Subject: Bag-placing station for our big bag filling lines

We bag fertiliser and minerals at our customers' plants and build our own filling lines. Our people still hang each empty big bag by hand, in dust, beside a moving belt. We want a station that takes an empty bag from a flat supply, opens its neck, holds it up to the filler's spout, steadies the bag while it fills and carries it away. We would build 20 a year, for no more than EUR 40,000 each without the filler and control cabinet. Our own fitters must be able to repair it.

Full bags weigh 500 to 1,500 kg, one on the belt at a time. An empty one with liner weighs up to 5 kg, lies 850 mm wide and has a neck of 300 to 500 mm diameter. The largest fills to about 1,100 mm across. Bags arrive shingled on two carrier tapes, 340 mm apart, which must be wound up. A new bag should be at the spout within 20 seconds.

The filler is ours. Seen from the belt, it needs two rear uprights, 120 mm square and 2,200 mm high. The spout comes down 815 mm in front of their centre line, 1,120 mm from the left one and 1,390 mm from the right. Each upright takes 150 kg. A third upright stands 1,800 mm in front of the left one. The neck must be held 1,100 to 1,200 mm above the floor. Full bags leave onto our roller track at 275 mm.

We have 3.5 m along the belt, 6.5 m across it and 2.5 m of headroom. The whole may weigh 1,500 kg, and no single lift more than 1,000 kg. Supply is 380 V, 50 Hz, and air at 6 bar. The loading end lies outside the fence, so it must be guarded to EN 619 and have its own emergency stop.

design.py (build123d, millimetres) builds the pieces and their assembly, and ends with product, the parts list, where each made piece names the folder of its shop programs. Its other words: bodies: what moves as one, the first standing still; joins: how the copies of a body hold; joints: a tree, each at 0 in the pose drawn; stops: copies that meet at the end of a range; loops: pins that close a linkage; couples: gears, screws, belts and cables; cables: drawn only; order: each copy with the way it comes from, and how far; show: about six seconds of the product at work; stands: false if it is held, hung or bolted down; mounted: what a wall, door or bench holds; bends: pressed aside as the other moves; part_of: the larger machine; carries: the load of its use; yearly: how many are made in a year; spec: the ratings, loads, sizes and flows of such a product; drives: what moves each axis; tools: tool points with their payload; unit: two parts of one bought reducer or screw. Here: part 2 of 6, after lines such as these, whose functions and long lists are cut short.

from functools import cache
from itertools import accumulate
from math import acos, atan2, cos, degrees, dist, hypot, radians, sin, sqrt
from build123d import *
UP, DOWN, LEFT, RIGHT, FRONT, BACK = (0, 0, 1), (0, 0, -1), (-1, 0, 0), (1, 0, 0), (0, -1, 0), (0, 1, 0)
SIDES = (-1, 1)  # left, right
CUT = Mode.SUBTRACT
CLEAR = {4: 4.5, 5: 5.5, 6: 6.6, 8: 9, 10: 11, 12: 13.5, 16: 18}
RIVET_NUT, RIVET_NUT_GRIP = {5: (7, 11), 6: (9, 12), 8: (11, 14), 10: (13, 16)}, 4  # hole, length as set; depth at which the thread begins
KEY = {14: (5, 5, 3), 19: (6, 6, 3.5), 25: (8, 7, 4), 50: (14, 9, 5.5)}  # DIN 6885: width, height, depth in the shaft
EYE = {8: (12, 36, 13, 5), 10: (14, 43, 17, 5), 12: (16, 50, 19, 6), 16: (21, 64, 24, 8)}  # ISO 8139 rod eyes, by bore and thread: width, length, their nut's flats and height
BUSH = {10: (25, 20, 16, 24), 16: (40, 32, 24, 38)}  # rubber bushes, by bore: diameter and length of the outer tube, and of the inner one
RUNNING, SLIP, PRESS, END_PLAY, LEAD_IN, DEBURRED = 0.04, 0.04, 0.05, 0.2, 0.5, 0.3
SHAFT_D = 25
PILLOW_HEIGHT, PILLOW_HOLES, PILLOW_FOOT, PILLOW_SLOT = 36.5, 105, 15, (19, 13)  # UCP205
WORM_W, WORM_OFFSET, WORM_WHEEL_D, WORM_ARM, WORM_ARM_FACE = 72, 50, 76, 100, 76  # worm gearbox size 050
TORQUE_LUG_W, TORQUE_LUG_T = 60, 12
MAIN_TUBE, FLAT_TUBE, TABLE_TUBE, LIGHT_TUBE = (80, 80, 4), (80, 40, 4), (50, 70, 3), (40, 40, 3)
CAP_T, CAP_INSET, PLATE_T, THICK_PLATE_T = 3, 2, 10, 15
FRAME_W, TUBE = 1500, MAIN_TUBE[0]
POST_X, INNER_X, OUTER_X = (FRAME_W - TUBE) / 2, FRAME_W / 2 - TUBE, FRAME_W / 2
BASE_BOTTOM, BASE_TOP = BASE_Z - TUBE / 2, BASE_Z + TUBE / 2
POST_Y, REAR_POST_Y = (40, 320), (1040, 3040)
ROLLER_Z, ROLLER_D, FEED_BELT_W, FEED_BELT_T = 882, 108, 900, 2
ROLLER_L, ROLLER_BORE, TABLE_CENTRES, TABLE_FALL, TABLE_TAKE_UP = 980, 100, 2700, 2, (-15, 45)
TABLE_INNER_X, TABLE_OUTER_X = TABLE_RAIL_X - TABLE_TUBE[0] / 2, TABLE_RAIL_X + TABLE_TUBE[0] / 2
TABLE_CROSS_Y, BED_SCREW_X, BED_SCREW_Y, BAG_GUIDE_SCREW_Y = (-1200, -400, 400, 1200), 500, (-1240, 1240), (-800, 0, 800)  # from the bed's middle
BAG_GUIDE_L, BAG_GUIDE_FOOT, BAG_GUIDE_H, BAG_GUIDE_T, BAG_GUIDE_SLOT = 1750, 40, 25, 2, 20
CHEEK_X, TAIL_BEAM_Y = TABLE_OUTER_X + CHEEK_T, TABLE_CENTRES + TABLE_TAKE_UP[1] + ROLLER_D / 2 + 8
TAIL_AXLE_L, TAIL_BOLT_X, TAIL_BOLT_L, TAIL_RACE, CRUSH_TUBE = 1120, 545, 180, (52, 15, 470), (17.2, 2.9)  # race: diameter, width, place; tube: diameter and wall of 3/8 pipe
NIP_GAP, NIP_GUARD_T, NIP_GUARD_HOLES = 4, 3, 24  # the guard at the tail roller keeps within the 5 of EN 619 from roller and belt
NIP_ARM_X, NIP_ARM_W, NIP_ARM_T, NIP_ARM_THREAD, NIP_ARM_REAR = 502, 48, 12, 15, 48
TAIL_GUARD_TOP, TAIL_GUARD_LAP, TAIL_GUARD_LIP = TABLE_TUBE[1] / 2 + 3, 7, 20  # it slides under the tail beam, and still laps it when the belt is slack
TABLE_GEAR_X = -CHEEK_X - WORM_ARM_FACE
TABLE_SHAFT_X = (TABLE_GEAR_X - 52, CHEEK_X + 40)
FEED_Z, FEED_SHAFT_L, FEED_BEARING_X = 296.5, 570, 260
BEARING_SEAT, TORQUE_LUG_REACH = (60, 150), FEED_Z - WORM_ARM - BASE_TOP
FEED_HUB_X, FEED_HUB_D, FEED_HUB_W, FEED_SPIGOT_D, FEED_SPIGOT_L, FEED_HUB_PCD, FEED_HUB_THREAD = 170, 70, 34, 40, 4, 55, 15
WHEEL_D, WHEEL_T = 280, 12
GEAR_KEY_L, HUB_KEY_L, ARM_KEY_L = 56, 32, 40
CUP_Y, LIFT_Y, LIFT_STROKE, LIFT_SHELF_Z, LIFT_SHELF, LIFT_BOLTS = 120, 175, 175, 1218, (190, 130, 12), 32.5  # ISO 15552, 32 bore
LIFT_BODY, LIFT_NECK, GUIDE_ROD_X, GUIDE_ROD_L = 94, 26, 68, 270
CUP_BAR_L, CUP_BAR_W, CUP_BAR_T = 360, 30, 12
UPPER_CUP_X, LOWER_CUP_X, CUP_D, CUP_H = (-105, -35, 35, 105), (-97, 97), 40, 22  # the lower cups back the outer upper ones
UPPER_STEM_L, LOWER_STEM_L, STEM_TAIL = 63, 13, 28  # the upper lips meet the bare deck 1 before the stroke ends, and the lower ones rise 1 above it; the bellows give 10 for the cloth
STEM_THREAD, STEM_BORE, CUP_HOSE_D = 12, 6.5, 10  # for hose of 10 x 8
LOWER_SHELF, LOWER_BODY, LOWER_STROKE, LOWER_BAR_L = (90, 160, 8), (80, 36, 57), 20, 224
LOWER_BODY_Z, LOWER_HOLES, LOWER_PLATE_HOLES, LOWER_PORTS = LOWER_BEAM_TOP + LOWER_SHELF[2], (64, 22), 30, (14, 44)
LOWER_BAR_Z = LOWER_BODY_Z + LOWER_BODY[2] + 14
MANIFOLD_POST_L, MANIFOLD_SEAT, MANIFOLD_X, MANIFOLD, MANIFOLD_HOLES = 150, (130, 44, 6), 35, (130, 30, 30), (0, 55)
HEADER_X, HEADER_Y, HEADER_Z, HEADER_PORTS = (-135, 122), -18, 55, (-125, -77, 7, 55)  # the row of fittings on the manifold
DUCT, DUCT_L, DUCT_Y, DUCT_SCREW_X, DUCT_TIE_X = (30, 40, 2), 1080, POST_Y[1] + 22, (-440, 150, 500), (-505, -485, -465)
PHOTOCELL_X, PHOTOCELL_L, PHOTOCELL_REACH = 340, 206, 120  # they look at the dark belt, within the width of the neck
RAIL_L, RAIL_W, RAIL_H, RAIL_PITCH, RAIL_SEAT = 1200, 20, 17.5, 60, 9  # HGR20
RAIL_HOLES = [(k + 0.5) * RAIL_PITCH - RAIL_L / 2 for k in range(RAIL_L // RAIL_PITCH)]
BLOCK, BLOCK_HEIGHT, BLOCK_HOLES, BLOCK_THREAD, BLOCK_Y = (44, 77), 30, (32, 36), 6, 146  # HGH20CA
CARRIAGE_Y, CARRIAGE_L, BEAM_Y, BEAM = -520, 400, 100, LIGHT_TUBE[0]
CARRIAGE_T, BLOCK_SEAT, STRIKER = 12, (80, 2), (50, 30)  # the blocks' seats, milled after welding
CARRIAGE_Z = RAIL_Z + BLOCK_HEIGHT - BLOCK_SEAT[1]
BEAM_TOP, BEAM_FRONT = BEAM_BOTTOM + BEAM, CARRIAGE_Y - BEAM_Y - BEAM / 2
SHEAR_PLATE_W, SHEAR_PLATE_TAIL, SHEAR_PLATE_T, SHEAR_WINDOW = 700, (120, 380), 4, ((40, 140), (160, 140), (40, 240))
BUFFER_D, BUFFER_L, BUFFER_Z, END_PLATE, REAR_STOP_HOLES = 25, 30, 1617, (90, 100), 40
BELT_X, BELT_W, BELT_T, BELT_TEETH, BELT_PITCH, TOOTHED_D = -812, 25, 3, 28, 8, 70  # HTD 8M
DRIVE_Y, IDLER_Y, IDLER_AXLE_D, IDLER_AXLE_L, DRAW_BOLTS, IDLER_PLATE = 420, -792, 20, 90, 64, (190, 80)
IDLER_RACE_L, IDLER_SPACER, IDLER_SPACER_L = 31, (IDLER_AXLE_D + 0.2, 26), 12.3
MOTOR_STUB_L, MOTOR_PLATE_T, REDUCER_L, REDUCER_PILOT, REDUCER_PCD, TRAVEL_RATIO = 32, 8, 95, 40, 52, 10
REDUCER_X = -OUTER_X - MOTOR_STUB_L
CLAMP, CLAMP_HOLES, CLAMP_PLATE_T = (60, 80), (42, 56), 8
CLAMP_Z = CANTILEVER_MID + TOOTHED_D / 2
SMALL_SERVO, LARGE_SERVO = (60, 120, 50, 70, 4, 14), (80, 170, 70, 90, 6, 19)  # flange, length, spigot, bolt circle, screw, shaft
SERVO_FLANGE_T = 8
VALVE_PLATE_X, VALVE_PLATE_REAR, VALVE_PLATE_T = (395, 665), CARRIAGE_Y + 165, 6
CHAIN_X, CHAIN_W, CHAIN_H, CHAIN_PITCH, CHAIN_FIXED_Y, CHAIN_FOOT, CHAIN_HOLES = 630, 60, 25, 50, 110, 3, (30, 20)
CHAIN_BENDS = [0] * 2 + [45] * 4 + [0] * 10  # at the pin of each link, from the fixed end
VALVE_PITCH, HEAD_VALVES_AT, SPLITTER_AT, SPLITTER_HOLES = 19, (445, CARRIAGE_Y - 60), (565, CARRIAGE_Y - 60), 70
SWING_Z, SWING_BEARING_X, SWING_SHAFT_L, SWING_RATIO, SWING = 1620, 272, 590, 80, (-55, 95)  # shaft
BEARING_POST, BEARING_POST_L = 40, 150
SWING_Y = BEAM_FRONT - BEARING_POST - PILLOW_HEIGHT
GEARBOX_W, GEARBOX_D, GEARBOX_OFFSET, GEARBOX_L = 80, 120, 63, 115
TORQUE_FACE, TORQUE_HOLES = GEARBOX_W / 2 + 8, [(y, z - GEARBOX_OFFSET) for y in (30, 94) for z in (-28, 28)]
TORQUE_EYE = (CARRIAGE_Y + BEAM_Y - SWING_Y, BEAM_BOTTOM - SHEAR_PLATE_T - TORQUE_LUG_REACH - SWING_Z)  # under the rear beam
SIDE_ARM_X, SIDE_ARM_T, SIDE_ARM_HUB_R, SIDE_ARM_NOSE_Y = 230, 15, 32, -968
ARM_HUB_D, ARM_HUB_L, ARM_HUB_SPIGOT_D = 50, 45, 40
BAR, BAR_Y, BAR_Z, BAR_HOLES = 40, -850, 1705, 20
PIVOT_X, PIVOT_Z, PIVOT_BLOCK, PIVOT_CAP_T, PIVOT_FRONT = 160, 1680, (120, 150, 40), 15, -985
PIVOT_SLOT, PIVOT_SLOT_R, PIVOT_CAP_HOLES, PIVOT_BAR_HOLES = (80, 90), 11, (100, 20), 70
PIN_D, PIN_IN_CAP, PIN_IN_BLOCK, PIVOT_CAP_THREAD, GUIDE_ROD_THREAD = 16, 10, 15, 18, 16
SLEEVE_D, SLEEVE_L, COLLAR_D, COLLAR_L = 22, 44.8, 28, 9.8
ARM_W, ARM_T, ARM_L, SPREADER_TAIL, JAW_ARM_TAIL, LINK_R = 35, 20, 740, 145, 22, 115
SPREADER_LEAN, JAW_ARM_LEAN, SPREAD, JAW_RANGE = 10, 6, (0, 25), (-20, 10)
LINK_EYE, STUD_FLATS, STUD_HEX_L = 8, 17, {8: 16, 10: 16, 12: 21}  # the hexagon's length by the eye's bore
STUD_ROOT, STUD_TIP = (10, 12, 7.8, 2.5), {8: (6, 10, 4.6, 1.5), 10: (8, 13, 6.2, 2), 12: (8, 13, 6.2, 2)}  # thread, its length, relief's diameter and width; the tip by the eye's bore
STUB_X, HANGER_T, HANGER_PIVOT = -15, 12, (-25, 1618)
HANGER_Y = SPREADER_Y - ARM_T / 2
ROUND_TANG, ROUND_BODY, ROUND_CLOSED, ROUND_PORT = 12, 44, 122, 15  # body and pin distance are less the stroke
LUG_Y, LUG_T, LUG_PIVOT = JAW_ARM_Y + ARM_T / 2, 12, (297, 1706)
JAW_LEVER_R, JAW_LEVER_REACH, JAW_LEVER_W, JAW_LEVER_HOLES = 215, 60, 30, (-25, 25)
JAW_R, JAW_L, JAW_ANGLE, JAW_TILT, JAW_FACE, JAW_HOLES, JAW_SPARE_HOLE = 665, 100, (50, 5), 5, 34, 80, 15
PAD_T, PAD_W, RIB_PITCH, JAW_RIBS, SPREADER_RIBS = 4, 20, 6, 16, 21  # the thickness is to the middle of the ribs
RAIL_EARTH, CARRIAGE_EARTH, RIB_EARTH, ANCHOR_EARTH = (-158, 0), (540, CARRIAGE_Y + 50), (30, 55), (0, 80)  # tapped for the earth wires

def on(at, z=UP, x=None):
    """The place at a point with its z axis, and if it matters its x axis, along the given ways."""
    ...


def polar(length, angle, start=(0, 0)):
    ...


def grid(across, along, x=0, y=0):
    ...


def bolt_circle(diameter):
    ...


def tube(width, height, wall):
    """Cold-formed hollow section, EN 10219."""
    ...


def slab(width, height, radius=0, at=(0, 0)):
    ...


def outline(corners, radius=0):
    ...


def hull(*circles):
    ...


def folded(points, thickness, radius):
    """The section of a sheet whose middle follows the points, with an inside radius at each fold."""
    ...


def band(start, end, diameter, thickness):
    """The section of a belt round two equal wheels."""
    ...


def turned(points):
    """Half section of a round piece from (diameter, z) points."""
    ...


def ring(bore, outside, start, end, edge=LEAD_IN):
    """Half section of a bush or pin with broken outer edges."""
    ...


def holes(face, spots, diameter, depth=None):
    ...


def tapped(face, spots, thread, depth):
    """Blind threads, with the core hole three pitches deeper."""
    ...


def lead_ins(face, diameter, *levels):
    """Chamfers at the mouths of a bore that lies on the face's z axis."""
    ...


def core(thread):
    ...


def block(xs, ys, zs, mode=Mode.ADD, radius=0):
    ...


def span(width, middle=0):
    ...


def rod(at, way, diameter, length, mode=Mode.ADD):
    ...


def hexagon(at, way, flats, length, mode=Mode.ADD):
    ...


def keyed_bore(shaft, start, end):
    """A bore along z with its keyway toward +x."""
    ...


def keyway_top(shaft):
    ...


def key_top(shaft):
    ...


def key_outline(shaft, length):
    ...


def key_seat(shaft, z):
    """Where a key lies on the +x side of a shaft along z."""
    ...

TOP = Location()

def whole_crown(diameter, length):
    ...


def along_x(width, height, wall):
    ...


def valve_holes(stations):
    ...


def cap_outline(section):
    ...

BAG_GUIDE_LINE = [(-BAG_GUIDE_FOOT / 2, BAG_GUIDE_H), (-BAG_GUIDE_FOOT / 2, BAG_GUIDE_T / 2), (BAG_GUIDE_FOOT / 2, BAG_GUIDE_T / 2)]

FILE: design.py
@cache
def make_bag_guide():
    with BuildPart() as guide:
        extrude(folded(BAG_GUIDE_LINE, BAG_GUIDE_T, BAG_GUIDE_T), BAG_GUIDE_L / 2, both=True)
        with BuildSketch(Plane.XZ):
            with Locations(*[(0, y) for y in BAG_GUIDE_SCREW_Y]):
                SlotOverall(BAG_GUIDE_SLOT, CLEAR[6])
        extrude(amount=2 * BAG_GUIDE_T, both=True, mode=CUT)
    return guide.part


BEARING_SEAT_Z = FEED_Z - PILLOW_HEIGHT


@cache
def make_bearing_stand():
    with BuildPart() as stand:
        extrude(tube(*TABLE_TUBE), BEARING_SEAT_Z - THICK_PLATE_T - BASE_TOP)
    return stand.part


@cache
def make_bearing_seat():
    with BuildPart() as seat:
        extrude(slab(*BEARING_SEAT, 5), THICK_PLATE_T)
        holes(TOP, [(0, s * PILLOW_HOLES / 2) for s in SIDES], 10)
    return seat.part


@cache
def make_torque_lug():
    """The bush of a torque arm is screwed on at its origin; it is welded on at -x."""
    with BuildPart() as lug:
        extrude(outline([(-TORQUE_LUG_REACH, -TORQUE_LUG_W / 2), (16, -14), (16, 14), (-TORQUE_LUG_REACH, TORQUE_LUG_W / 2)], 3), TORQUE_LUG_T)
        Hole(10 / 2)
    return lug.part


FEED_KEYS = [(0, GEAR_KEY_L)] + [(s * FEED_HUB_X, HUB_KEY_L) for s in SIDES]


@cache
def make_feed_shaft():
    with BuildPart() as shaft:
        revolve(ring(0, SHAFT_D - SLIP, *span(FEED_SHAFT_L), 1))
        for z, length in FEED_KEYS:
            extrude(key_seat(SHAFT_D, z) * key_outline(SHAFT_D, length), SHAFT_D, mode=CUT)
    return shaft.part


@cache
def make_feed_hub():
    half, end = FEED_HUB_W / 2, FEED_HUB_W / 2 + FEED_SPIGOT_L
    side = [(SHAFT_D, end), (FEED_SPIGOT_D - SLIP - 2 * LEAD_IN, end), (FEED_SPIGOT_D - SLIP, end - LEAD_IN), (FEED_SPIGOT_D - SLIP, half), (FEED_HUB_D, half)]
    with BuildPart() as hub:
        revolve(turned(side + [(d, -z) for d, z in side[::-1]]))
        keyed_bore(SHAFT_D, -end, end)
        lead_ins(TOP, SHAFT_D, -end, end)
        holes(TOP, bolt_circle(FEED_HUB_PCD), core(6))
        for s in SIDES:
            holes(on((0, 0, s * half), (0, 0, s)), bolt_circle(FEED_HUB_PCD), 6, FEED_HUB_THREAD)
        rod((0, 0, 0), RIGHT, 6, FEED_HUB_D, CUT)
    return hub.part


@cache
def make_feed_wheel():
    """One flange of a tape reel."""
    with BuildPart() as wheel:
        rod((0, 0, 0), UP, WHEEL_D, WHEEL_T)
        Hole((FEED_SPIGOT_D + 0.3) / 2)
        holes(TOP, bolt_circle(FEED_HUB_PCD), CLEAR[6])
    return wheel.part


@cache
def make_table_shaft():
    with BuildPart() as shaft:  # bright bar h9
        revolve(ring(0, SHAFT_D, *TABLE_SHAFT_X, DEBURRED))
        extrude(key_seat(SHAFT_D, TABLE_GEAR_X) * key_outline(SHAFT_D, GEAR_KEY_L), SHAFT_D, mode=CUT)
    return shaft.part


@cache
def make_tail_roller():
    race_d, race_w, race_z = TAIL_RACE
    with BuildPart() as roller:
        revolve(turned([(SHAFT_D + 0.1, -ROLLER_L / 2), *whole_crown(ROLLER_D, ROLLER_L), (SHAFT_D + 0.1, ROLLER_L / 2)]))
        Cylinder(ROLLER_BORE / 2, 2 * (race_z - race_w), mode=CUT)
        with Locations(*[(0, 0, s * race_z) for s in SIDES]):
            Cylinder((race_d + 0.1) / 2, race_w + 0.1, mode=CUT)
    return roller.part


@cache
def make_tail_axle():
    race_d, race_w, race_z = TAIL_RACE
    with BuildPart() as axle:
        revolve(ring(0, SHAFT_D, *span(TAIL_AXLE_L), 1))
        with Locations(*[(0, 0, s * race_z) for s in SIDES]):
            Cylinder(race_d / 2, race_w)
        holes(on((0, 0, 0), RIGHT), [(0, s * TAIL_BOLT_X) for s in SIDES], 10)
    return axle.part


NIP_FACE, NIP_EDGE = ROLLER_D / 2 + NIP_GAP, ROLLER_D / 2 - NIP_GAP
NIP_HEEL = (-NIP_FACE - NIP_GUARD_T / 2, NIP_GUARD_T / 2 - NIP_EDGE)
NIP_GUARD_LINE = [(NIP_HEEL[0], NIP_EDGE), NIP_HEEL, (-round(sqrt(NIP_FACE**2 - (NIP_EDGE - NIP_GUARD_T) ** 2)), NIP_HEEL[1])]
NIP_SCREWS = grid(NIP_GUARD_HOLES, 2 * NIP_ARM_X)
TAIL_GUARD_MID = -TAIL_GUARD_TOP - NIP_GUARD_T / 2
TAIL_GUARD_REAR = TAIL_BEAM_Y - TABLE_CENTRES - TABLE_TAKE_UP[0] + TAIL_GUARD_LAP - NIP_GUARD_T / 2
TAIL_GUARD_LINE = [(0, TAIL_GUARD_MID), (TAIL_GUARD_REAR, TAIL_GUARD_MID), (TAIL_GUARD_REAR, TAIL_GUARD_MID - TAIL_GUARD_LIP)]
TAIL_GUARD_SCREWS = grid(NIP_GUARD_HOLES, 2 * NIP_ARM_X, NIP_GUARD_HOLES)


@cache
def make_nip_guard():
    """Drawn about the tail roller's axis: it stands between the belt's runs, and its foot fills the nip where the lower one runs on."""
    with BuildPart() as guard:
        extrude(folded(NIP_GUARD_LINE, NIP_GUARD_T, NIP_GUARD_T), TABLE_OUTER_X - NIP_GAP, both=True)
        holes(on((-NIP_FACE, 0, 0), LEFT), NIP_SCREWS, CLEAR[6])
    return guard.part


@cache
def make_tail_guard():
    """Drawn about the tail roller's axis: it closes the gap to the tail beam from below, and is cut out round the roller and the belt."""
    with BuildPart() as guard:
        extrude(folded(TAIL_GUARD_LINE, NIP_GUARD_T, NIP_GUARD_T), TABLE_OUTER_X - NIP_GAP, both=True)
        for width, radius in ((ROLLER_L + 6, ROLLER_D / 2), (FEED_BELT_W, ROLLER_D / 2 + FEED_BELT_T)):
            block((-1, sqrt((radius + NIP_GAP) ** 2 - TAIL_GUARD_TOP**2)), (-ROLLER_D, 0), span(width), CUT)
        holes(on((0, -TAIL_GUARD_TOP - NIP_GUARD_T, 0), FRONT), TAIL_GUARD_SCREWS, CLEAR[6])
    return guard.part


@cache
def make_nip_guard_arm():
    """It sits on the fixed axle, so that both guards follow the roller when the belt is tensioned."""
    with BuildPart() as arm:
        block((-NIP_FACE, NIP_ARM_REAR), (-TAIL_GUARD_TOP, NIP_ARM_W / 2), (0, NIP_ARM_T), radius=3)
        Hole((SHAFT_D + 0.3) / 2)
        rod((0, 0, NIP_ARM_T / 2), BACK, 6, NIP_ARM_W, CUT)
        tapped(on((-NIP_FACE, 0, NIP_ARM_T / 2), LEFT), [(y, 0) for y in span(NIP_GUARD_HOLES)], 6, NIP_ARM_THREAD)
        tapped(on((0, -TAIL_GUARD_TOP, NIP_ARM_T / 2), FRONT), [(x, 0) for x in span(NIP_GUARD_HOLES, NIP_GUARD_HOLES)], 6, NIP_ARM_THREAD)
    return arm.part


@cache
def make_feed_belt():
    with BuildPart() as belt:  # flat across the crowns, and without its lacing
        extrude(band(0, TABLE_CENTRES, ROLLER_D, FEED_BELT_T), FEED_BELT_W / 2, both=True)
    return belt.part


def sleeve_room(shaft, wheel_d):
    """The room for a gearbox's hollow output shaft and its wheel."""
    rod((0, 0, -200), UP, sleeve_d(shaft) + 0.1, 400, CUT)
    rod((0, 0, -10.05), UP, wheel_d + 2, 20.1, CUT)


def sleeve_d(shaft):
    return shaft + 18


@cache
def make_output_sleeve(shaft, width, wheel_d):
    """A gearbox's hollow output shaft, with a locking collar at +z."""
    with BuildPart() as sleeve:
        rod((0, 0, -width / 2 - 2), UP, sleeve_d(shaft), width + 16)
        rod((0, 0, -10), UP, wheel_d, 20)
        keyed_bore(shaft, -width, width)
        rod((0, 0, width / 2 + 8), LEFT, 6, shaft, CUT)
    return sleeve.part


def sleeve_screw(shaft, width):
    return on((SLIP / 2 - shaft / 2 - 8, 0, width / 2 + 8), LEFT)


def finned_motor(at, way, box_way, diameter, length):
    """Three-phase motor: flange, ribbed frame, fan cowl, terminal box and gland."""
    with BuildSketch() as frame:
        Circle(0.44 * diameter)
        with PolarLocations(0.45 * diameter, 20):
            Rectangle(0.1 * diameter, 3)
    place = on(at, way, box_way)
    extrude(place * frame.sketch, 0.75 * length)
    rod(at, way, diameter + 2, 12)
    rod(tuple(Vector(at) + Vector(way) * 0.7 * length), way, diameter + 4, 0.3 * length)
    extrude(place * Pos(0.4 * diameter + 35, 0, 20) * slab(70, 90, 6), 90)
    extrude(place * Pos(0.4 * diameter + 68, 0, 17) * slab(12, 96, 3), 96)
    with Locations(motor_gland(at, way, box_way, diameter) * Pos(0, 0, -18)):
        Cylinder(11, 36)


def motor_gland(at, way, box_way, diameter, *_):
    return on(at, way, box_way) * on((0.4 * diameter + 42, 63, 65), BACK)


FEED_MOTOR, TABLE_MOTOR = [((WORM_OFFSET, -80, 0), FRONT, RIGHT, *frame) for frame in ((138, 215), (120, 190))]  # IEC 71 and 63


@cache
def make_worm_gearmotor(motor, arm_angle):
    """Size 050: output along z, worm toward +x, motor toward -y. It hangs on its shaft, and the torque arm on its +z side holds it by a rubber bush."""
    eye, (bush_d, bush_l, _, core_l) = polar(WORM_ARM, arm_angle), BUSH[10]
    with BuildPart() as case:
        block((-60, WORM_OFFSET + 28), span(120), span(WORM_W), radius=10)
        block((-35, 15), (54, 61), span(40), CUT)
        holes(on((0, 60, 0), BACK), grid(70, 56, -10), 8.5, 8)  # unused fixing holes
        rod((WORM_OFFSET, 62, 0), FRONT, 56, 145)
        rod((WORM_OFFSET, 62, 0), FRONT, 40, 4, CUT)
        finned_motor(*motor)
        extrude(Plane.XY.offset(WORM_W / 2) * hull((0, 0, 42), (*eye, bush_d / 2 + 6)), 4)
        rod((*eye, WORM_W / 2), UP, bush_d + 10, WORM_ARM_FACE - (core_l - bush_l + WORM_W) / 2)
        rod((*eye, WORM_W / 2), UP, bush_d, WORM_ARM_FACE, CUT)
        sleeve_room(SHAFT_D, WORM_WHEEL_D)
    return case.part


# Suction heads


LIFT_SHELF_Y = POST_Y[1] - TUBE / 2 - LIFT_SHELF[1] / 2


@cache
def make_lift_shelf():
    """Its origin lies on the cylinder's axis."""
    with BuildPart() as shelf:
        extrude(slab(*LIFT_SHELF[:2], 4, (0, LIFT_SHELF_Y - LIFT_Y)), LIFT_SHELF[2])
        Hole(30.4 / 2)
        holes(TOP, grid(LIFT_BOLTS, LIFT_BOLTS), CLEAR[6])
        holes(TOP, [(s * GUIDE_ROD_X, 0) for s in SIDES], SLEEVE_D)
    return shelf.part


@cache
def make_lift_cylinder():
    """It stands on its front cap."""
    length = LIFT_BODY + LIFT_STROKE
    with BuildPart() as barrel:
        block(span(44), span(44), (0, length), radius=8)
        for z in (0, length - 28):
            block(span(47), span(47), (z, z + 28), radius=3)
            rod((0, 0, z + 14), BACK, 12, 40)
        rod((0, 0, 0), DOWN, 30, 18)
        rod((0, 0, 35), UP, 32, LIFT_STROKE + 24, CUT)
        rod((0, 0, 35), DOWN, 12.1, 60, CUT)
        holes(TOP, grid(LIFT_BOLTS, LIFT_BOLTS), 6, 16)
    return barrel.part


@cache
def make_lift_rod():
    with BuildPart() as piston:
        rod((0, 0, -LIFT_NECK), UP, 12, LIFT_NECK + 35 + LIFT_STROKE)
        rod((0, 0, 35 + LIFT_STROKE), UP, 31.9, 24)
        rod((0, 0, -LIFT_NECK), DOWN, 10, 22)
    return piston.part


@cache
def make_guide_rod():
    with BuildPart() as guide:
        revolve(ring(0, PIN_D - RUNNING, 0, GUIDE_ROD_L, 1))
        tapped(TOP, [(0, 0)], 8, GUIDE_ROD_THREAD)
    return guide.part


@cache
def make_upper_cup_bar():
    """Its origin lies on the cylinder's axis."""
    front, step, ear = CUP_Y - LIFT_Y - CUP_BAR_W / 2, CUP_Y - LIFT_Y + CUP_BAR_W / 2, GUIDE_ROD_X + 15
    half = [(CUP_BAR_L / 2, front), (CUP_BAR_L / 2, step), (ear, step), (ear, 15)]
    with BuildPart() as bar:
        extrude(outline(half + [(-x, y) for x, y in half[::-1]], 6), CUP_BAR_T)
        holes(TOP, [(x, CUP_Y - LIFT_Y) for x in UPPER_CUP_X], STEM_THREAD)
        holes(TOP, [(s * GUIDE_ROD_X, 0) for s in SIDES], CLEAR[8])
        Hole(10.2 / 2)
    return bar.part


@cache
def make_cup_stem(length):
    """Its collar bears on z = 0; the thread and the hose nipple point down, and a barb holds the cup."""
    nipple = [(0, -STEM_TAIL), (7.6, -STEM_TAIL), (8.8, 5 - STEM_TAIL), (8, 5 - STEM_TAIL), (8, -16)]
    barb = [(10, length), (10, length + 4), (11, length + 4), (9.5, length + 7), (0, length + 7)]
    with BuildPart() as stem:
        revolve(turned([*nipple, (STEM_THREAD, -16), (STEM_THREAD, length - 3), (16, length - 3), (16, length), *barb]))
        hexagon((0, 0, 0), UP, 17, 5)
        Hole(STEM_BORE / 2)
    return stem.part


@cache
def make_suction_cup():
    outside = [(9.8, 0), (20, 0), (20, 5), (CUP_D - 2, 9), (CUP_D - 2, 11), (CUP_D - 12, 15), (CUP_D, CUP_H - 1), (CUP_D, CUP_H)]
    with BuildPart() as cup:
        revolve(turned([*outside, (CUP_D - 3, CUP_H), (CUP_D - 17, 15), (CUP_D - 7, 10), (9.8, 8)]))
    return cup.part


@cache
def make_lower_shelf():
    """Its origin lies on the cylinder's axis."""
    with BuildPart() as shelf:
        extrude(slab(*LOWER_SHELF[:2], 4, (0, LOWER_SHELF[1] / 2 - CUP_Y - 15)), LOWER_SHELF[2])
        holes(TOP, grid(*LOWER_HOLES), CLEAR[5])
    return shelf.part


@cache
def make_lower_cylinder():
    with BuildPart() as body:
        block(span(LOWER_BODY[0]), span(LOWER_BODY[1]), (0, LOWER_BODY[2]), radius=3)
        rod((0, 0, 10), UP, 20, LOWER_STROKE + 12, CUT)
        rod((0, 0, 10), UP, 10.1, LOWER_BODY[2], CUT)
        holes(TOP, [(s * 22, 0) for s in SIDES], 10.1)
        holes(TOP, grid(*LOWER_HOLES), 5, 12)
        holes(on((0, -LOWER_BODY[1] / 2, 0), FRONT), [(-14, 50), (14, 50), (0, 22)], 5, 6)  # unused fixing holes
        for z in LOWER_PORTS:
            rod((LOWER_BODY[0] / 2, 0, z), RIGHT, 10, 14)
    return body.part


@cache
def make_lower_slide():
    top = LOWER_BAR_Z - LOWER_BODY_Z
    with BuildPart() as slide:
        block(span(LOWER_BODY[0] - 4), span(CUP_BAR_W), (top - 10, top), radius=3)
        for x, bottom in ((-22, 4), (0, 10), (22, 4)):
            rod((x, 0, bottom), UP, 10, top - 5 - bottom)
        rod((0, 0, 10), UP, 19.9, 12)
        holes(on((0, 0, top)), [(s * LOWER_PLATE_HOLES / 2, s * 8) for s in SIDES], 5, 10)
    return slide.part


@cache
def make_lower_cup_bar():
    with BuildPart() as bar:
        extrude(slab(LOWER_BAR_L, CUP_BAR_W, 6), CUP_BAR_T)
        holes(TOP, [(x, 0) for x in LOWER_CUP_X], STEM_THREAD)
        holes(TOP, [(s * LOWER_PLATE_HOLES / 2, s * 8) for s in SIDES], CLEAR[5])
    return bar.part


@cache
def make_manifold_post():
    with BuildPart() as post:
        extrude(tube(*LIGHT_TUBE), MANIFOLD_POST_L)
    return post.part


@cache
def make_manifold_seat():
    with BuildPart() as seat:
        extrude(slab(*MANIFOLD_SEAT[:2], 3), MANIFOLD_SEAT[2])
        holes(TOP, [(x, 0) for x in MANIFOLD_HOLES], 5)
    return seat.part


@cache
def make_vacuum_manifold():
    with BuildPart() as manifold:
        block(span(MANIFOLD[0]), span(MANIFOLD[1]), (0, MANIFOLD[2]), radius=2)
        rod((-30, 0, MANIFOLD[2] / 2), (0, HEADER_Y, HEADER_Z - MANIFOLD[2] / 2), 17, hypot(HEADER_Y, HEADER_Z - MANIFOLD[2] / 2))
        rod((HEADER_X[0], HEADER_Y, HEADER_Z), RIGHT, 18, HEADER_X[1] - HEADER_X[0])
        hexagon((HEADER_X[1], HEADER_Y, HEADER_Z), LEFT, 22, 10)
        for x in HEADER_PORTS:
            rod((x, HEADER_Y, HEADER_Z), FRONT, 16, 26)
        rod((0, 0, MANIFOLD[2] / 2), LEFT, 18, MANIFOLD[0] / 2 + 15)
        holes(TOP, [(x, 0) for x in MANIFOLD_HOLES], CLEAR[5])
    return manifold.part


@cache
def make_cable_duct():
    width, height, wall = DUCT
    with BuildPart() as duct:
        extrude(Plane.YZ * slab(width, height, at=(0, height / 2)), DUCT_L / 2, both=True)
        extrude(Plane.YZ * slab(width - 2 * wall, height, at=(0, height / 2 + wall)), DUCT_L / 2, both=True, mode=CUT)
        holes(TOP, [(x, 0) for x in DUCT_SCREW_X], CLEAR[6])
        holes(on((0, -width / 2, 0), FRONT), [(x, height / 2) for x in DUCT_TIE_X], 6, 2 * wall)
    return duct.part


@cache
def make_photocell():
    """Its rod hangs from z = 0; a cross clamp holds a second rod, with the sensor toward -x."""
    with BuildPart() as sensor:
        rod((0, 0, RIVET_NUT[8][1]), DOWN, 8, RIVET_NUT[8][1] + 2)
        rod((0, 0, 0), DOWN, 40, 5)
        rod((0, 0, 0), DOWN, 14, PHOTOCELL_L + 16)
        block(span(36), (-11, 24), span(22, -PHOTOCELL_L), radius=4)
        rod((50, 14, -PHOTOCELL_L), LEFT, 10, PHOTOCELL_REACH + 50)
        block(span(14, -PHOTOCELL_REACH), span(22, 14), span(32, -PHOTOCELL_L), radius=2)
        rod((-PHOTOCELL_REACH, 14, -PHOTOCELL_L - 16), DOWN, 10, 2)
    return sensor.part


# Carriage and travel drive


def rail_section(play=0):
    half = [(RAIL_W / 2, 0), (RAIL_W / 2, 5), (RAIL_W / 2 - 2.5, 7.5), (RAIL_W / 2 - 2.5, 10), (RAIL_W / 2, 12.5), (RAIL_W / 2, RAIL_H - 2), (RAIL_W / 2 - 2, RAIL_H + play)]
    return Plane.XZ * outline([(x + play, z) for x, z in half] + [(-x - play, z) for x, z in half[::-1]])


@cache
def make_linear_rail():
    with BuildPart() as rail:
        extrude(rail_section(), RAIL_L / 2, both=True)
        with Locations(*[(0, y, RAIL_H) for y in RAIL_HOLES]):
            CounterBoreHole(CLEAR[5] / 2, 9.5 / 2, RAIL_H - RAIL_SEAT)
    return rail.part


@cache
def make_guide_block():
    with BuildPart() as runner:
        block(span(BLOCK[0]), span(BLOCK[1] - 26), (5, BLOCK_HEIGHT))
        block(span(BLOCK[0] - 2), span(BLOCK[1]), (5, BLOCK_HEIGHT - 1))  # end caps with wipers
        extrude(rail_section(RUNNING), BLOCK[1], both=True, mode=CUT)
        holes(on((0, 0, BLOCK_HEIGHT)), grid(*BLOCK_HOLES), 5, BLOCK_THREAD)
    return runner.part


BLOCK_SCREWS = [spot for s in SIDES for spot in grid(*BLOCK_HOLES, y=s * BLOCK_Y)]
CLAMP_X = -BELT_X - POST_X


def carriage_outline():
    """Its ear, toward +x, carries the belt clamp on the left and works the limit switches on the right."""
    ear, end = CLAMP_X + CLAMP[0] / 2, CARRIAGE_L / 2 - PLATE_T
    half = [(-TUBE / 2, end), (TUBE / 2, end), (TUBE / 2, CLAMP[1] / 2), (ear, CLAMP[1] / 2)]
    return outline(half + [(x, -y) for x, y in half[::-1]], 3)


@cache
def make_carriage_plate():
    with BuildPart() as plate:
        extrude(carriage_outline(), CARRIAGE_T)
        for s in SIDES:
            block(span(TUBE), span(BLOCK_SEAT[0], s * BLOCK_Y), (0, BLOCK_SEAT[1]), CUT)
        holes(TOP, BLOCK_SCREWS, CLEAR[5])
        holes(TOP, grid(*CLAMP_HOLES, CLAMP_X), CLEAR[6])
    return plate.part


@cache
def make_striker():
    with BuildPart() as striker:
        extrude(slab(*STRIKER, 3), PLATE_T)
    return striker.part


CARRIAGE_BEAM_X = OUTER_X - 10


@cache
def make_carriage_beam():
    with BuildPart() as beam:
        extrude(along_x(*LIGHT_TUBE), CARRIAGE_BEAM_X, both=True)
    return beam.part


@cache
def make_beam_cap():
    with BuildPart() as cap:
        extrude(cap_outline(LIGHT_TUBE), CAP_T)
    return cap.part


@cache
def make_shear_plate():
    """Under both beams, with a tail over the swing motor and two windows in it; the front edge is cut back from the front beam between its ends."""
    width, tail = SHEAR_PLATE_W / 2, SHEAR_PLATE_TAIL
    half = [(width - 100, 45 - BEAM_Y), (width - 100, -BEAM_Y), (width, -BEAM_Y), (width, BEAM_Y + BEAM / 2), (tail[0] / 2, tail[1])]
    with BuildPart() as plate:
        extrude(outline(half + [(-x, y) for x, y in half[::-1]], 5), SHEAR_PLATE_T)
        for s in SIDES:
            extrude(outline([(s * x, y) for x, y in SHEAR_WINDOW], 5), SHEAR_PLATE_T, dir=UP, mode=CUT)
    return plate.part


@cache
def make_bearing_post():
    with BuildPart() as post:
        extrude(slab(BEARING_POST, BEARING_POST), BEARING_POST_L / 2, both=True)
        holes(on((0, 0, 0), FRONT), [(0, s * PILLOW_HOLES / 2) for s in SIDES], 10)
    return post.part


@cache
def make_torque_plate():
    """The torque arm of the swing gearbox, drawn about the swing axis, with the station's y and z as its x and y."""
    low_front, high_front, low_rear, high_rear = [(*spot, 13) for spot in TORQUE_HOLES]
    with BuildPart() as plate:
        extrude(hull(low_front, low_rear, (*TORQUE_EYE, 23), high_rear, high_front), PLATE_T)
        holes(TOP, TORQUE_HOLES, CLEAR[8])
        holes(TOP, [TORQUE_EYE], BUSH[10][0])
        lead_ins(Pos(*TORQUE_EYE), BUSH[10][0], 0, PLATE_T)
    return plate.part


CHAIN_END_Y = CHAIN_FIXED_Y + CHAIN_PITCH * sum(cos(radians(turn)) for turn in accumulate(CHAIN_BENDS))


@cache
def make_valve_plate():
    """Drawn at its place in plan."""
    with BuildPart() as plate:
        block(VALVE_PLATE_X, (BEAM_FRONT + 10, VALVE_PLATE_REAR), (0, VALVE_PLATE_T), radius=5)
        holes(TOP, [(HEAD_VALVES_AT[0] + s * valve_holes(3) / 2, HEAD_VALVES_AT[1]) for s in SIDES], 5)
        holes(TOP, [(SPLITTER_AT[0] + s * SPLITTER_HOLES / 2, SPLITTER_AT[1]) for s in SIDES], 5)
        holes(TOP, [(CHAIN_X + s * CHAIN_HOLES[1] / 2, CHAIN_END_Y - CHAIN_HOLES[0]) for s in SIDES], CLEAR[5])
        holes(TOP, [CARRIAGE_EARTH], 6)
    return plate.part


@cache
def make_buffer():
    with BuildPart() as buffer:
        revolve(turned([(0, -PLATE_T), (6, -PLATE_T), (6, 0), (BUFFER_D, 0), (BUFFER_D, BUFFER_L - 3), (BUFFER_D - 6, BUFFER_L), (0, BUFFER_L)]))
    return buffer.part


SWITCH_L = 60


@cache
def make_limit_switch():
    """M12 x 1 barrel, its face at z = 0."""
    with BuildPart() as switch:
        rod((0, 0, 0), DOWN, 12, SWITCH_L)
        rod((0, 0, -SWITCH_L), DOWN, 8, 8)
    return switch.part


@cache
def make_servo(flange, length, spigot, circle, screw, shaft):
    """Its flange face is z = 0 and its body lies below; the plugs stand toward +x."""
    with BuildPart() as motor:
        block(span(flange), span(flange), (-length + 25, 0), radius=5)
        block(span(flange - 4), span(flange - 4), (-length, 0), radius=12)  # encoder cap
        for x, y in bolt_circle(circle + 2):
            block(span(2.6 * screw + 4, x), span(2.6 * screw + 4, y), (-length, -SERVO_FLANGE_T), CUT)
        rod((0, 0, 0), UP, spigot, 3)
        for z in (14 - length, 48 - length):
            block((flange / 2 - 3, flange / 2 + 14), span(20), span(20, z), radius=2)
        rod((0, 0, 3), DOWN, shaft + 0.1, length - 10, CUT)
        rod((0, 0, -20), DOWN, flange / 2 + 1, length / 2, CUT)
        holes(TOP, bolt_circle(circle), CLEAR[screw], SERVO_FLANGE_T)
    return motor.part


@cache
def make_servo_rotor(flange, length, spigot, circle, screw, shaft):
    with BuildPart() as rotor:
        rod((0, 0, 30), DOWN, shaft, length + 15)
        rod((0, 0, -20.05), DOWN, flange / 2, length / 2 - 0.1)
        block((0, key_top(shaft)), span(KEY[shaft][0]), (8, 28))
    return rotor.part


@cache
def make_travel_reducer():
    """Its output face is z = 0 and its body lies below."""
    flange, _, spigot, circle, screw, shaft = SMALL_SERVO
    with BuildPart() as case:
        rod((0, 0, 0), DOWN, flange, REDUCER_L)
        block(span(flange), span(flange), (-REDUCER_L, 30 - REDUCER_L), radius=5)
        rod((0, 0, 0), UP, REDUCER_PILOT, 3)
        rod((0, 0, 3), DOWN, 17.1, 30, CUT)
        rod((0, 0, -20), DOWN, 40.1, 25, CUT)
        rod((0, 0, -REDUCER_L), UP, 26.1, 52, CUT)
        rod((0, 0, 40 - REDUCER_L), UP, 32.1, 5, CUT)
        rod((0, 0, -REDUCER_L), UP, spigot + SLIP, 4, CUT)
        holes(TOP, bolt_circle(REDUCER_PCD), 5, 10)
        holes(on((0, 0, -REDUCER_L)), bolt_circle(circle), screw, 10)
    return case.part


PULLEY_KEY_Z, PULLEY_KEY_L = REDUCER_X - BELT_X - 1, 20


@cache
def make_reducer_output():
    with BuildPart() as output:
        rod((0, 0, 42), DOWN, 14 - SLIP, 45)
        rod((0, 0, 3), DOWN, 17, 30)
        rod((0, 0, -20.05), DOWN, 40, 24.9)
        extrude(key_seat(14, PULLEY_KEY_Z) * key_outline(14, PULLEY_KEY_L), 14, mode=CUT)
    return output.part


@cache
def make_reducer_input():
    with BuildPart() as sun:
        rod((0, 0, 5 - REDUCER_L), UP, 26, 44.5)
        rod((0, 0, 40.05 - REDUCER_L), UP, 32, 4.9)
        keyed_bore(SMALL_SERVO[5], -REDUCER_L, 32 - REDUCER_L)
    return sun.part


def toothed_wheel():
    with BuildSketch() as teeth:
        Circle(TOOTHED_D / 2)
        with PolarLocations(TOOTHED_D / 2 - 0.8, BELT_TEETH):
            Circle(2.6, mode=CUT)
    extrude(teeth.sketch, BELT_W / 2 + 1, both=True)
    for s in SIDES:
        rod((0, 0, s * (BELT_W / 2 + 1)), (0, 0, s), TOOTHED_D + 5, 1)


@cache
def make_drive_pulley():
    with BuildPart() as pulley:
        toothed_wheel()
        keyed_bore(14, -BELT_W, BELT_W)
        rod((0, 0, 0), LEFT, 5, TOOTHED_D, CUT)
    return pulley.part


@cache
def make_idler_pulley():
    with BuildPart() as pulley:
        toothed_wheel()
        Hole(28.1 / 2)
        Cylinder(36.1 / 2, 20.1, mode=CUT)
    return pulley.part


@cache
def make_idler_race():
    with BuildPart() as race:
        Cylinder(28 / 2, IDLER_RACE_L)
        Cylinder(36 / 2, 20)
        Hole(IDLER_AXLE_D / 2)
    return race.part


@cache
def make_idler_axle():
    with BuildPart() as axle:
        revolve(ring(0, IDLER_AXLE_D - SLIP, *span(IDLER_AXLE_L), 1))
        holes(on((0, 0, 0), RIGHT), [(0, s * DRAW_BOLTS / 2) for s in SIDES], 8)
    return axle.part


@cache
def make_idler_spacer():
    with BuildPart() as spacer:
        revolve(ring(*IDLER_SPACER, 0, IDLER_SPACER_L))
    return spacer.part


@cache
def make_travel_belt():
    with BuildPart() as belt:
        extrude(band(IDLER_Y, DRIVE_Y, TOOTHED_D, BELT_T), BELT_W / 2, both=True)
    return belt.part


@cache
def make_clamp_block():
    with BuildPart() as clamp:
        extrude(slab(*CLAMP), CARRIAGE_Z - CLAMP_Z - BELT_T)
        holes(TOP, grid(*CLAMP_HOLES), CLEAR[6])
    return clamp.part


@cache
def make_clamp_plate():
    with BuildPart() as clamp:
        extrude(slab(*CLAMP), CLAMP_PLATE_T)
        with BuildSketch(Plane.YZ):
            with Locations(*[(BELT_PITCH * (k + 0.5), CLAMP_PLATE_T) for k in range(-5, 5)]):
                Circle(2.6)
        extrude(amount=BELT_W / 2 + 1, both=True, mode=CUT)
        holes(TOP, grid(*CLAMP_HOLES), 6)
    return clamp.part


def chain_cheeks(x, reach, pins):
    """A pair of side plates from a pin's axis at x: inner ones with pins, or outer ones with holes."""
    inner, outer = CHAIN_W / 2 - 5, CHAIN_W / 2 - 2.5
    for s in SIDES:
        low, high = sorted((s * inner, s * (outer - 0.1)) if pins else (s * outer, s * CHAIN_W / 2))
        block(sorted((x, x + reach)), span(CHAIN_H), (low, high))
        rod((x, 0, low), UP, CHAIN_H, high - low)
        rod((x, 0, s * inner), (0, 0, s), 8 if pins else 8.1, 5, Mode.ADD if pins else CUT)


def chain_window(x, length):
    block(span(length, x), span(CHAIN_H), span(CHAIN_W))
    block(span(length, x), span(CHAIN_H - 2 * CHAIN_FOOT), span(CHAIN_W - 10), CUT)


@cache
def make_chain_link():
    with BuildPart() as link:
        chain_window(CHAIN_PITCH / 2, 16)
        chain_cheeks(0, CHAIN_PITCH / 2, False)
        chain_cheeks(CHAIN_PITCH, -CHAIN_PITCH / 2, True)
    return link.part


@cache
def make_chain_end(way):
    """The fixed (-1) or moving (1) end bracket, with its pin's axis at the origin."""
    middle = way * CHAIN_HOLES[0]
    with BuildPart() as end:
        chain_window(middle, 26)
        chain_cheeks(0, middle, way < 0)
        block(span(26, middle), span(2 * CHAIN_FOOT, way * CHAIN_H / 2), span(CHAIN_W))
        holes(on((middle, way * CHAIN_H / 2, 0), BACK), [(0, s * CHAIN_HOLES[1] / 2) for s in SIDES], 5, CHAIN_FOOT)
    return end.part

# Swing drive and head frame


@cache
def make_swing_gearbox():
    """Output along z; the input lies toward -x of it, and its flange toward -y."""
    flange, _, spigot, circle, screw, shaft = LARGE_SERVO
    with BuildPart() as case:
        revolve(ring(0, GEARBOX_D, *span(GEARBOX_W), 8))
        block(span(flange, -GEARBOX_OFFSET), (-GEARBOX_L, 25), span(GEARBOX_W))
        chamfer(case.edges().filter_by(Axis.Z).group_by(Axis.X)[0].sort_by(Axis.Y)[-1], 25)
        for y, z in TORQUE_HOLES:
            rod((z, -y, 0), DOWN, 20, TORQUE_FACE)
        sleeve_room(SHAFT_D, 100)
        face = on((-GEARBOX_OFFSET, -GEARBOX_L, 0), FRONT)
        holes(face, [(0, 0)], spigot + SLIP, 4)
        holes(face, [(0, 0)], 30.1, 45)
        holes(face * Pos(0, 0, -42), [(0, 0)], 36.1, 3)
        holes(face, [(0, 0)], 24.1, GEARBOX_L + 10)
        holes(face, bolt_circle(circle), screw, 14)
        holes(on((0, 0, -TORQUE_FACE)), [(z, -y) for y, z in TORQUE_HOLES], 8, 18)
    return case.part


@cache
def make_gearbox_input():
    start = (-GEARBOX_OFFSET, 5 - GEARBOX_L, 0)
    with BuildPart() as pinion:
        rod(start, BACK, 30, 39)
        rod((-GEARBOX_OFFSET, 39.05 - GEARBOX_L, 0), BACK, 36, 5.9)
        rod(start, BACK, 24, GEARBOX_L + 4)
        rod(start, BACK, LARGE_SERVO[5], 27, CUT)
        block(span(KEY[LARGE_SERVO[5]][0], -GEARBOX_OFFSET), (start[1], start[1] + 27), (0, keyway_top(LARGE_SERVO[5])), CUT)
    return pinion.part


SIDE_ARM_MID = SIDE_ARM_X + SIDE_ARM_T / 2
SWING_KEYS = [(0, GEAR_KEY_L)] + [(s * (SIDE_ARM_X + SIDE_ARM_T - ARM_HUB_L / 2), ARM_KEY_L) for s in SIDES]


@cache
def make_swing_shaft():
    with BuildPart() as shaft:
        revolve(ring(0, SHAFT_D - SLIP, *span(SWING_SHAFT_L), 1))
        for z, length in SWING_KEYS:
            extrude(key_seat(SHAFT_D, z) * key_outline(SHAFT_D, length), SHAFT_D, mode=CUT)
    return shaft.part


BAR_END_HOLES, ARM_HUB_SCREW_Z = grid(BAR_HOLES, BAR_HOLES), (SIDE_ARM_T - ARM_HUB_L) * 2 / 3


@cache
def make_side_arm():
    """Drawn about the swing axis, x upward and y forward."""
    up, forward = BAR_Z - SWING_Z, SWING_Y - BAR_Y
    with BuildPart() as arm:
        with BuildSketch():
            add(hull((0, 0, SIDE_ARM_HUB_R), (up, forward, 28)))
            add(hull((up, forward, 28), (up, SWING_Y - SIDE_ARM_NOSE_Y, 17)))
        extrude(amount=SIDE_ARM_T)
        Hole((ARM_HUB_SPIGOT_D + 0.5) / 2)
        holes(TOP, [(up + z, forward - y) for y, z in BAR_END_HOLES], CLEAR[8])
    return arm.part


@cache
def make_arm_hub():
    """Its shoulder bears on the side arm at z = 0."""
    start = SIDE_ARM_T - ARM_HUB_L
    with BuildPart() as hub:
        revolve(turned([(0, start), (ARM_HUB_D, start), (ARM_HUB_D, 0), (ARM_HUB_SPIGOT_D, 0), (ARM_HUB_SPIGOT_D, SIDE_ARM_T - LEAD_IN), (ARM_HUB_SPIGOT_D - 2 * LEAD_IN, SIDE_ARM_T), (0, SIDE_ARM_T)]))
        keyed_bore(SHAFT_D, start, SIDE_ARM_T)
        lead_ins(TOP, SHAFT_D, start, SIDE_ARM_T)
        rod((0, 0, ARM_HUB_SCREW_Z), LEFT, 6, ARM_HUB_D, CUT)
    return hub.part


LUG_REACH = LUG_PIVOT[0] - SIDE_ARM_X - SIDE_ARM_T


@cache
def make_cylinder_lug():
    with BuildPart() as lug:
        extrude(outline([(0, -18), (LUG_REACH + 14, -12), (LUG_REACH + 14, 12), (0, 18)], 2), LUG_T)
        holes(TOP, [(LUG_REACH, 0)], STUD_ROOT[0])
    return lug.part


BAR_BLOCK_SCREWS = [s * PIVOT_X + k * PIVOT_BAR_HOLES / 2 for s in SIDES for k in SIDES]


@cache
def make_cross_bar():
    with BuildPart() as bar:
        extrude(Plane.YZ * slab(BAR, BAR), SIDE_ARM_X, both=True)
        for s in SIDES:
            tapped(on((s * SIDE_ARM_X, 0, 0), RIGHT), BAR_END_HOLES, 8, 22)
        holes(TOP, [(x, 0) for x in BAR_BLOCK_SCREWS], CLEAR[8])
        holes(on((STUB_X, 0, 0), FRONT), BAR_END_HOLES, CLEAR[8])
    return bar.part


STUB_L = BAR_Y - BAR / 2 - HANGER_Y - HANGER_T


@cache
def make_hanger_stub():
    with BuildPart() as stub:
        extrude(slab(BAR, BAR), STUB_L)
        tapped(TOP, BAR_END_HOLES, 8, 22)
        tapped(on((0, 0, STUB_L)), BAR_END_HOLES, 8, 22)
    return stub.part


@cache
def make_hanger():
    drop = BAR_Z - HANGER_PIVOT[1]
    with BuildPart() as hanger:
        extrude(outline([(BAR / 2, BAR / 2), (-BAR / 2, BAR / 2), (-BAR / 2 - 4, -drop - 14), (4, -drop - 14), (BAR / 2, -BAR / 2)], 3), HANGER_T)
        holes(TOP, BAR_END_HOLES, CLEAR[8])
        holes(TOP, [(HANGER_PIVOT[0] - STUB_X, -drop)], STUD_ROOT[0])
    return hanger.part


# Arms


REBATE_Y, REBATE_Z = BAR_Y - BAR / 2 - PIVOT_FRONT, BAR_Z - BAR / 2 - PIVOT_Z


@cache
def make_pivot_block():
    """A fork; its origin lies on the pin's axis, in its front face."""
    width, length, height = PIVOT_BLOCK
    with BuildPart() as fork:
        extrude(slab(width, length, at=(0, length / 2)), height / 2, both=True)
        extrude(slab(PIVOT_SLOT[0], 2 * PIVOT_SLOT[1], PIVOT_SLOT_R), height, both=True, mode=CUT)
        block(span(width), (REBATE_Y, length), (REBATE_Z, height), CUT)
        holes(TOP, [(s * PIVOT_BAR_HOLES / 2, BAR_Y - PIVOT_FRONT) for s in SIDES], 8)
        holes(on((0, PIVOT_SLOT[1], 0), FRONT), [(0, 0)], PIN_D, PIN_IN_BLOCK)
        lead_ins(on((0, PIVOT_SLOT[1], 0), FRONT), PIN_D, 0)
        tapped(on((0, 0, 0), FRONT), grid(*PIVOT_CAP_HOLES), 6, PIVOT_CAP_THREAD)
    return fork.part


CAP_SINK_D, CAP_SINK = 11, 6.5


@cache
def make_pivot_cap():
    with BuildPart() as cap:
        extrude(slab(PIVOT_BLOCK[0], PIVOT_BLOCK[2]), PIVOT_CAP_T)
        holes(TOP, [(0, 0)], PIN_D, PIN_IN_CAP)
        lead_ins(TOP, PIN_D, 0)
        with Locations(*[(x, y, PIVOT_CAP_T) for x, y in grid(*PIVOT_CAP_HOLES)]):
            CounterBoreHole(CLEAR[6] / 2, CAP_SINK_D / 2, CAP_SINK)
    return cap.part


@cache
def make_pivot_pin():
    with BuildPart() as pin:
        revolve(ring(0, PIN_D - RUNNING, END_PLAY - PIN_IN_CAP, PIVOT_SLOT[1] + PIN_IN_BLOCK - END_PLAY, 1))
    return pin.part


def collared(bore, diameter, length, collar_d, collar_l):
    """Half section of a press-in sleeve whose collar lies below z = 0."""
    end = length - collar_l
    return turned([(bore, -collar_l), (collar_d, -collar_l), (collar_d, 0), (diameter + PRESS, 0), (diameter + PRESS, end - 1), (diameter - 1, end), (bore, end)])


@cache
def make_arm_sleeve():
    with BuildPart() as sleeve:
        revolve(collared(PIN_D, SLEEVE_D, SLEEVE_L, COLLAR_D, COLLAR_L))
        lead_ins(TOP, PIN_D, -COLLAR_L, SLEEVE_L - COLLAR_L)
    return sleeve.part


@cache
def make_spreader_arm():
    with BuildPart() as arm:
        extrude(Plane.XY.offset(-ARM_L) * slab(ARM_W, ARM_T), ARM_L + SPREADER_TAIL)
        face = on((0, 0, 0), FRONT)
        holes(face, [(0, 0)], SLEEVE_D)
        lead_ins(face, SLEEVE_D, *span(ARM_T))
        holes(face, [(0, s * LINK_R) for s in SIDES], STUD_ROOT[0])
    return arm.part


JAW_SCREWS = [polar(s * JAW_HOLES / 2, 90 - JAW_TILT, (0, -JAW_R)) for s in SIDES]


@cache
def make_jaw_arm():
    """The right one; the left one is the same piece turned round."""
    with BuildPart() as arm:
        extrude(Plane.XY.offset(-ARM_L) * slab(ARM_W, ARM_T), ARM_L + JAW_ARM_TAIL)
        face = on((0, 0, 0), FRONT)
        holes(face, [(0, 0)], SLEEVE_D)
        lead_ins(face, SLEEVE_D, *span(ARM_T))
        holes(face, [(0, z - JAW_LEVER_R) for z in JAW_LEVER_HOLES], 6)
        holes(face, JAW_SCREWS, 6)
    return arm.part


@cache
def make_jaw_lever():
    edge = JAW_LEVER_W / 2
    half = [(JAW_LEVER_REACH + edge, edge), (edge, edge), (edge, JAW_LEVER_HOLES[1] + 12), (-edge, JAW_LEVER_HOLES[1] + 12)]
    with BuildPart() as lever:
        extrude(outline(half + [(x, -y) for x, y in half[::-1]], 4), LUG_T)
        holes(TOP, [(0, y) for y in JAW_LEVER_HOLES], CLEAR[6])
        holes(TOP, [(JAW_LEVER_REACH, 0)], STUD_ROOT[0])
    return lever.part


@cache
def make_jaw():
    """An angle along z, its heel at the origin: the leg along x lies on the arm, the leg along y carries the pad."""
    leg, wall = JAW_ANGLE
    with BuildPart() as jaw:
        extrude(outline([(0, 0), (leg, 0), (leg, wall), (wall, wall), (wall, leg), (0, leg)]), JAW_L / 2, both=True)
        face = on((0, 0, 0), FRONT)
        holes(face, [(JAW_FACE, s * JAW_HOLES / 2) for s in SIDES], CLEAR[6])
        holes(face, [(JAW_SPARE_HOLE, s * JAW_HOLES / 2) for s in SIDES], 5)
    return jaw.part


@cache
def make_pad(ribs):
    """Its back lies on y = 0. Square V-ribs run across it, and so across the pull of the bag."""
    end = ribs * RIB_PITCH / 2
    face = [(end - k * RIB_PITCH / 2, PAD_T - (-1) ** k * RIB_PITCH / 4) for k in range(2 * ribs + 1)]
    with BuildPart() as pad:
        extrude(outline([(-end, 0), (end, 0), *face]), PAD_W)
    return pad.part


def stud_end(seat, way, thread, length, relief_d, relief_w):
    """A threaded end with its relief, from the shoulder to the axis."""
    steps = [(relief_d, 0), (relief_d, relief_w), (thread, relief_w), (thread, length - 0.8), (thread - 1.6, length), (0, length)]
    return [(d, seat + way * z) for d, z in steps]


def stud_seat(eye):
    return STUD_HEX_L[eye] + EYE[eye][0] + END_PLAY


@cache
def make_eye_stud(eye):
    """Its hexagon bears on z = 0, and the eye runs on the journal above it."""
    journal = [(eye - RUNNING, z) for z in (STUD_HEX_L[eye] / 2, stud_seat(eye))]
    with BuildPart() as stud:
        revolve(turned(stud_end(0, -1, *STUD_ROOT)[::-1] + journal + stud_end(stud_seat(eye), 1, *STUD_TIP[eye])))
        hexagon((0, 0, 0), UP, STUD_FLATS, STUD_HEX_L[eye])
    return stud.part


def rod_eye(bore, lock_nut=True):
    """An eye about z at the origin; its shank, toward -x, ends in a lock nut or in its own flats."""
    width, shank, flats, nut_h = EYE[bore]
    Cylinder(1.35 * bore, width)
    rod((-bore, 0, 0), LEFT, width - 1, shank - bore)
    rod((-shank, 0, 0), RIGHT, flats - 1, shank - 2.2 * bore)
    hexagon((-shank, 0, 0), LEFT if lock_nut else RIGHT, flats, nut_h)
    Hole(bore / 2)


ROD_END_L, ROD_END_THREAD, LINK_ENGAGED = EYE[LINK_EYE][1], 16, 10  # the thread's depth, and how far the link is screwed in


@cache
def make_rod_end():
    with BuildPart() as end:
        rod_eye(LINK_EYE, lock_nut=False)
        rod((-ROD_END_L, 0, 0), RIGHT, 8, ROD_END_THREAD, CUT)
    return end.part


LINK_L, LINK_D, LINK_THREAD = round(hypot(2 * PIVOT_X, 2 * LINK_R * cos(radians(SPREADER_LEAN))) - 2 * (ROD_END_L - LINK_ENGAGED)), 10, 28
LINK_END = [(6.5, 0), (8, -0.75), (8, -LINK_THREAD), (LINK_D, -LINK_THREAD - 1)]


@cache
def make_link_rod():
    half = [(d, LINK_L / 2 + z) for d, z in [(0, 0), *LINK_END]]
    with BuildPart() as link:
        revolve(turned(half + [(d, -z) for d, z in half[::-1]]))
    return link.part


def round_ports(stroke):
    return (ROUND_TANG + 8, ROUND_TANG + ROUND_BODY + stroke - 8)


@cache
def make_round_barrel(bore, shaft, stroke, eye):
    """Along x from its rear eye; the ports stand toward +y."""
    with BuildPart() as barrel:
        Cylinder(eye - 1, EYE[eye][0])
        block((0, ROUND_TANG), span(2 * (eye - 1)), span(EYE[eye][0]))
        rod((ROUND_TANG, 0, 0), RIGHT, bore + 2, ROUND_BODY + stroke)
        for x in round_ports(stroke):
            rod((x - 8, 0, 0), RIGHT, bore + 5, 16)
            rod((x, 0, 0), BACK, 10, bore / 2 + ROUND_PORT)
        rod((ROUND_TANG + ROUND_BODY + stroke, 0, 0), RIGHT, shaft + 10, 8)
        rod((ROUND_TANG + 12, 0, 0), RIGHT, bore, stroke + 16, CUT)
        rod((ROUND_TANG + 12, 0, 0), RIGHT, shaft + 0.1, stroke + 60, CUT)
        Hole(eye / 2)
    return barrel.part
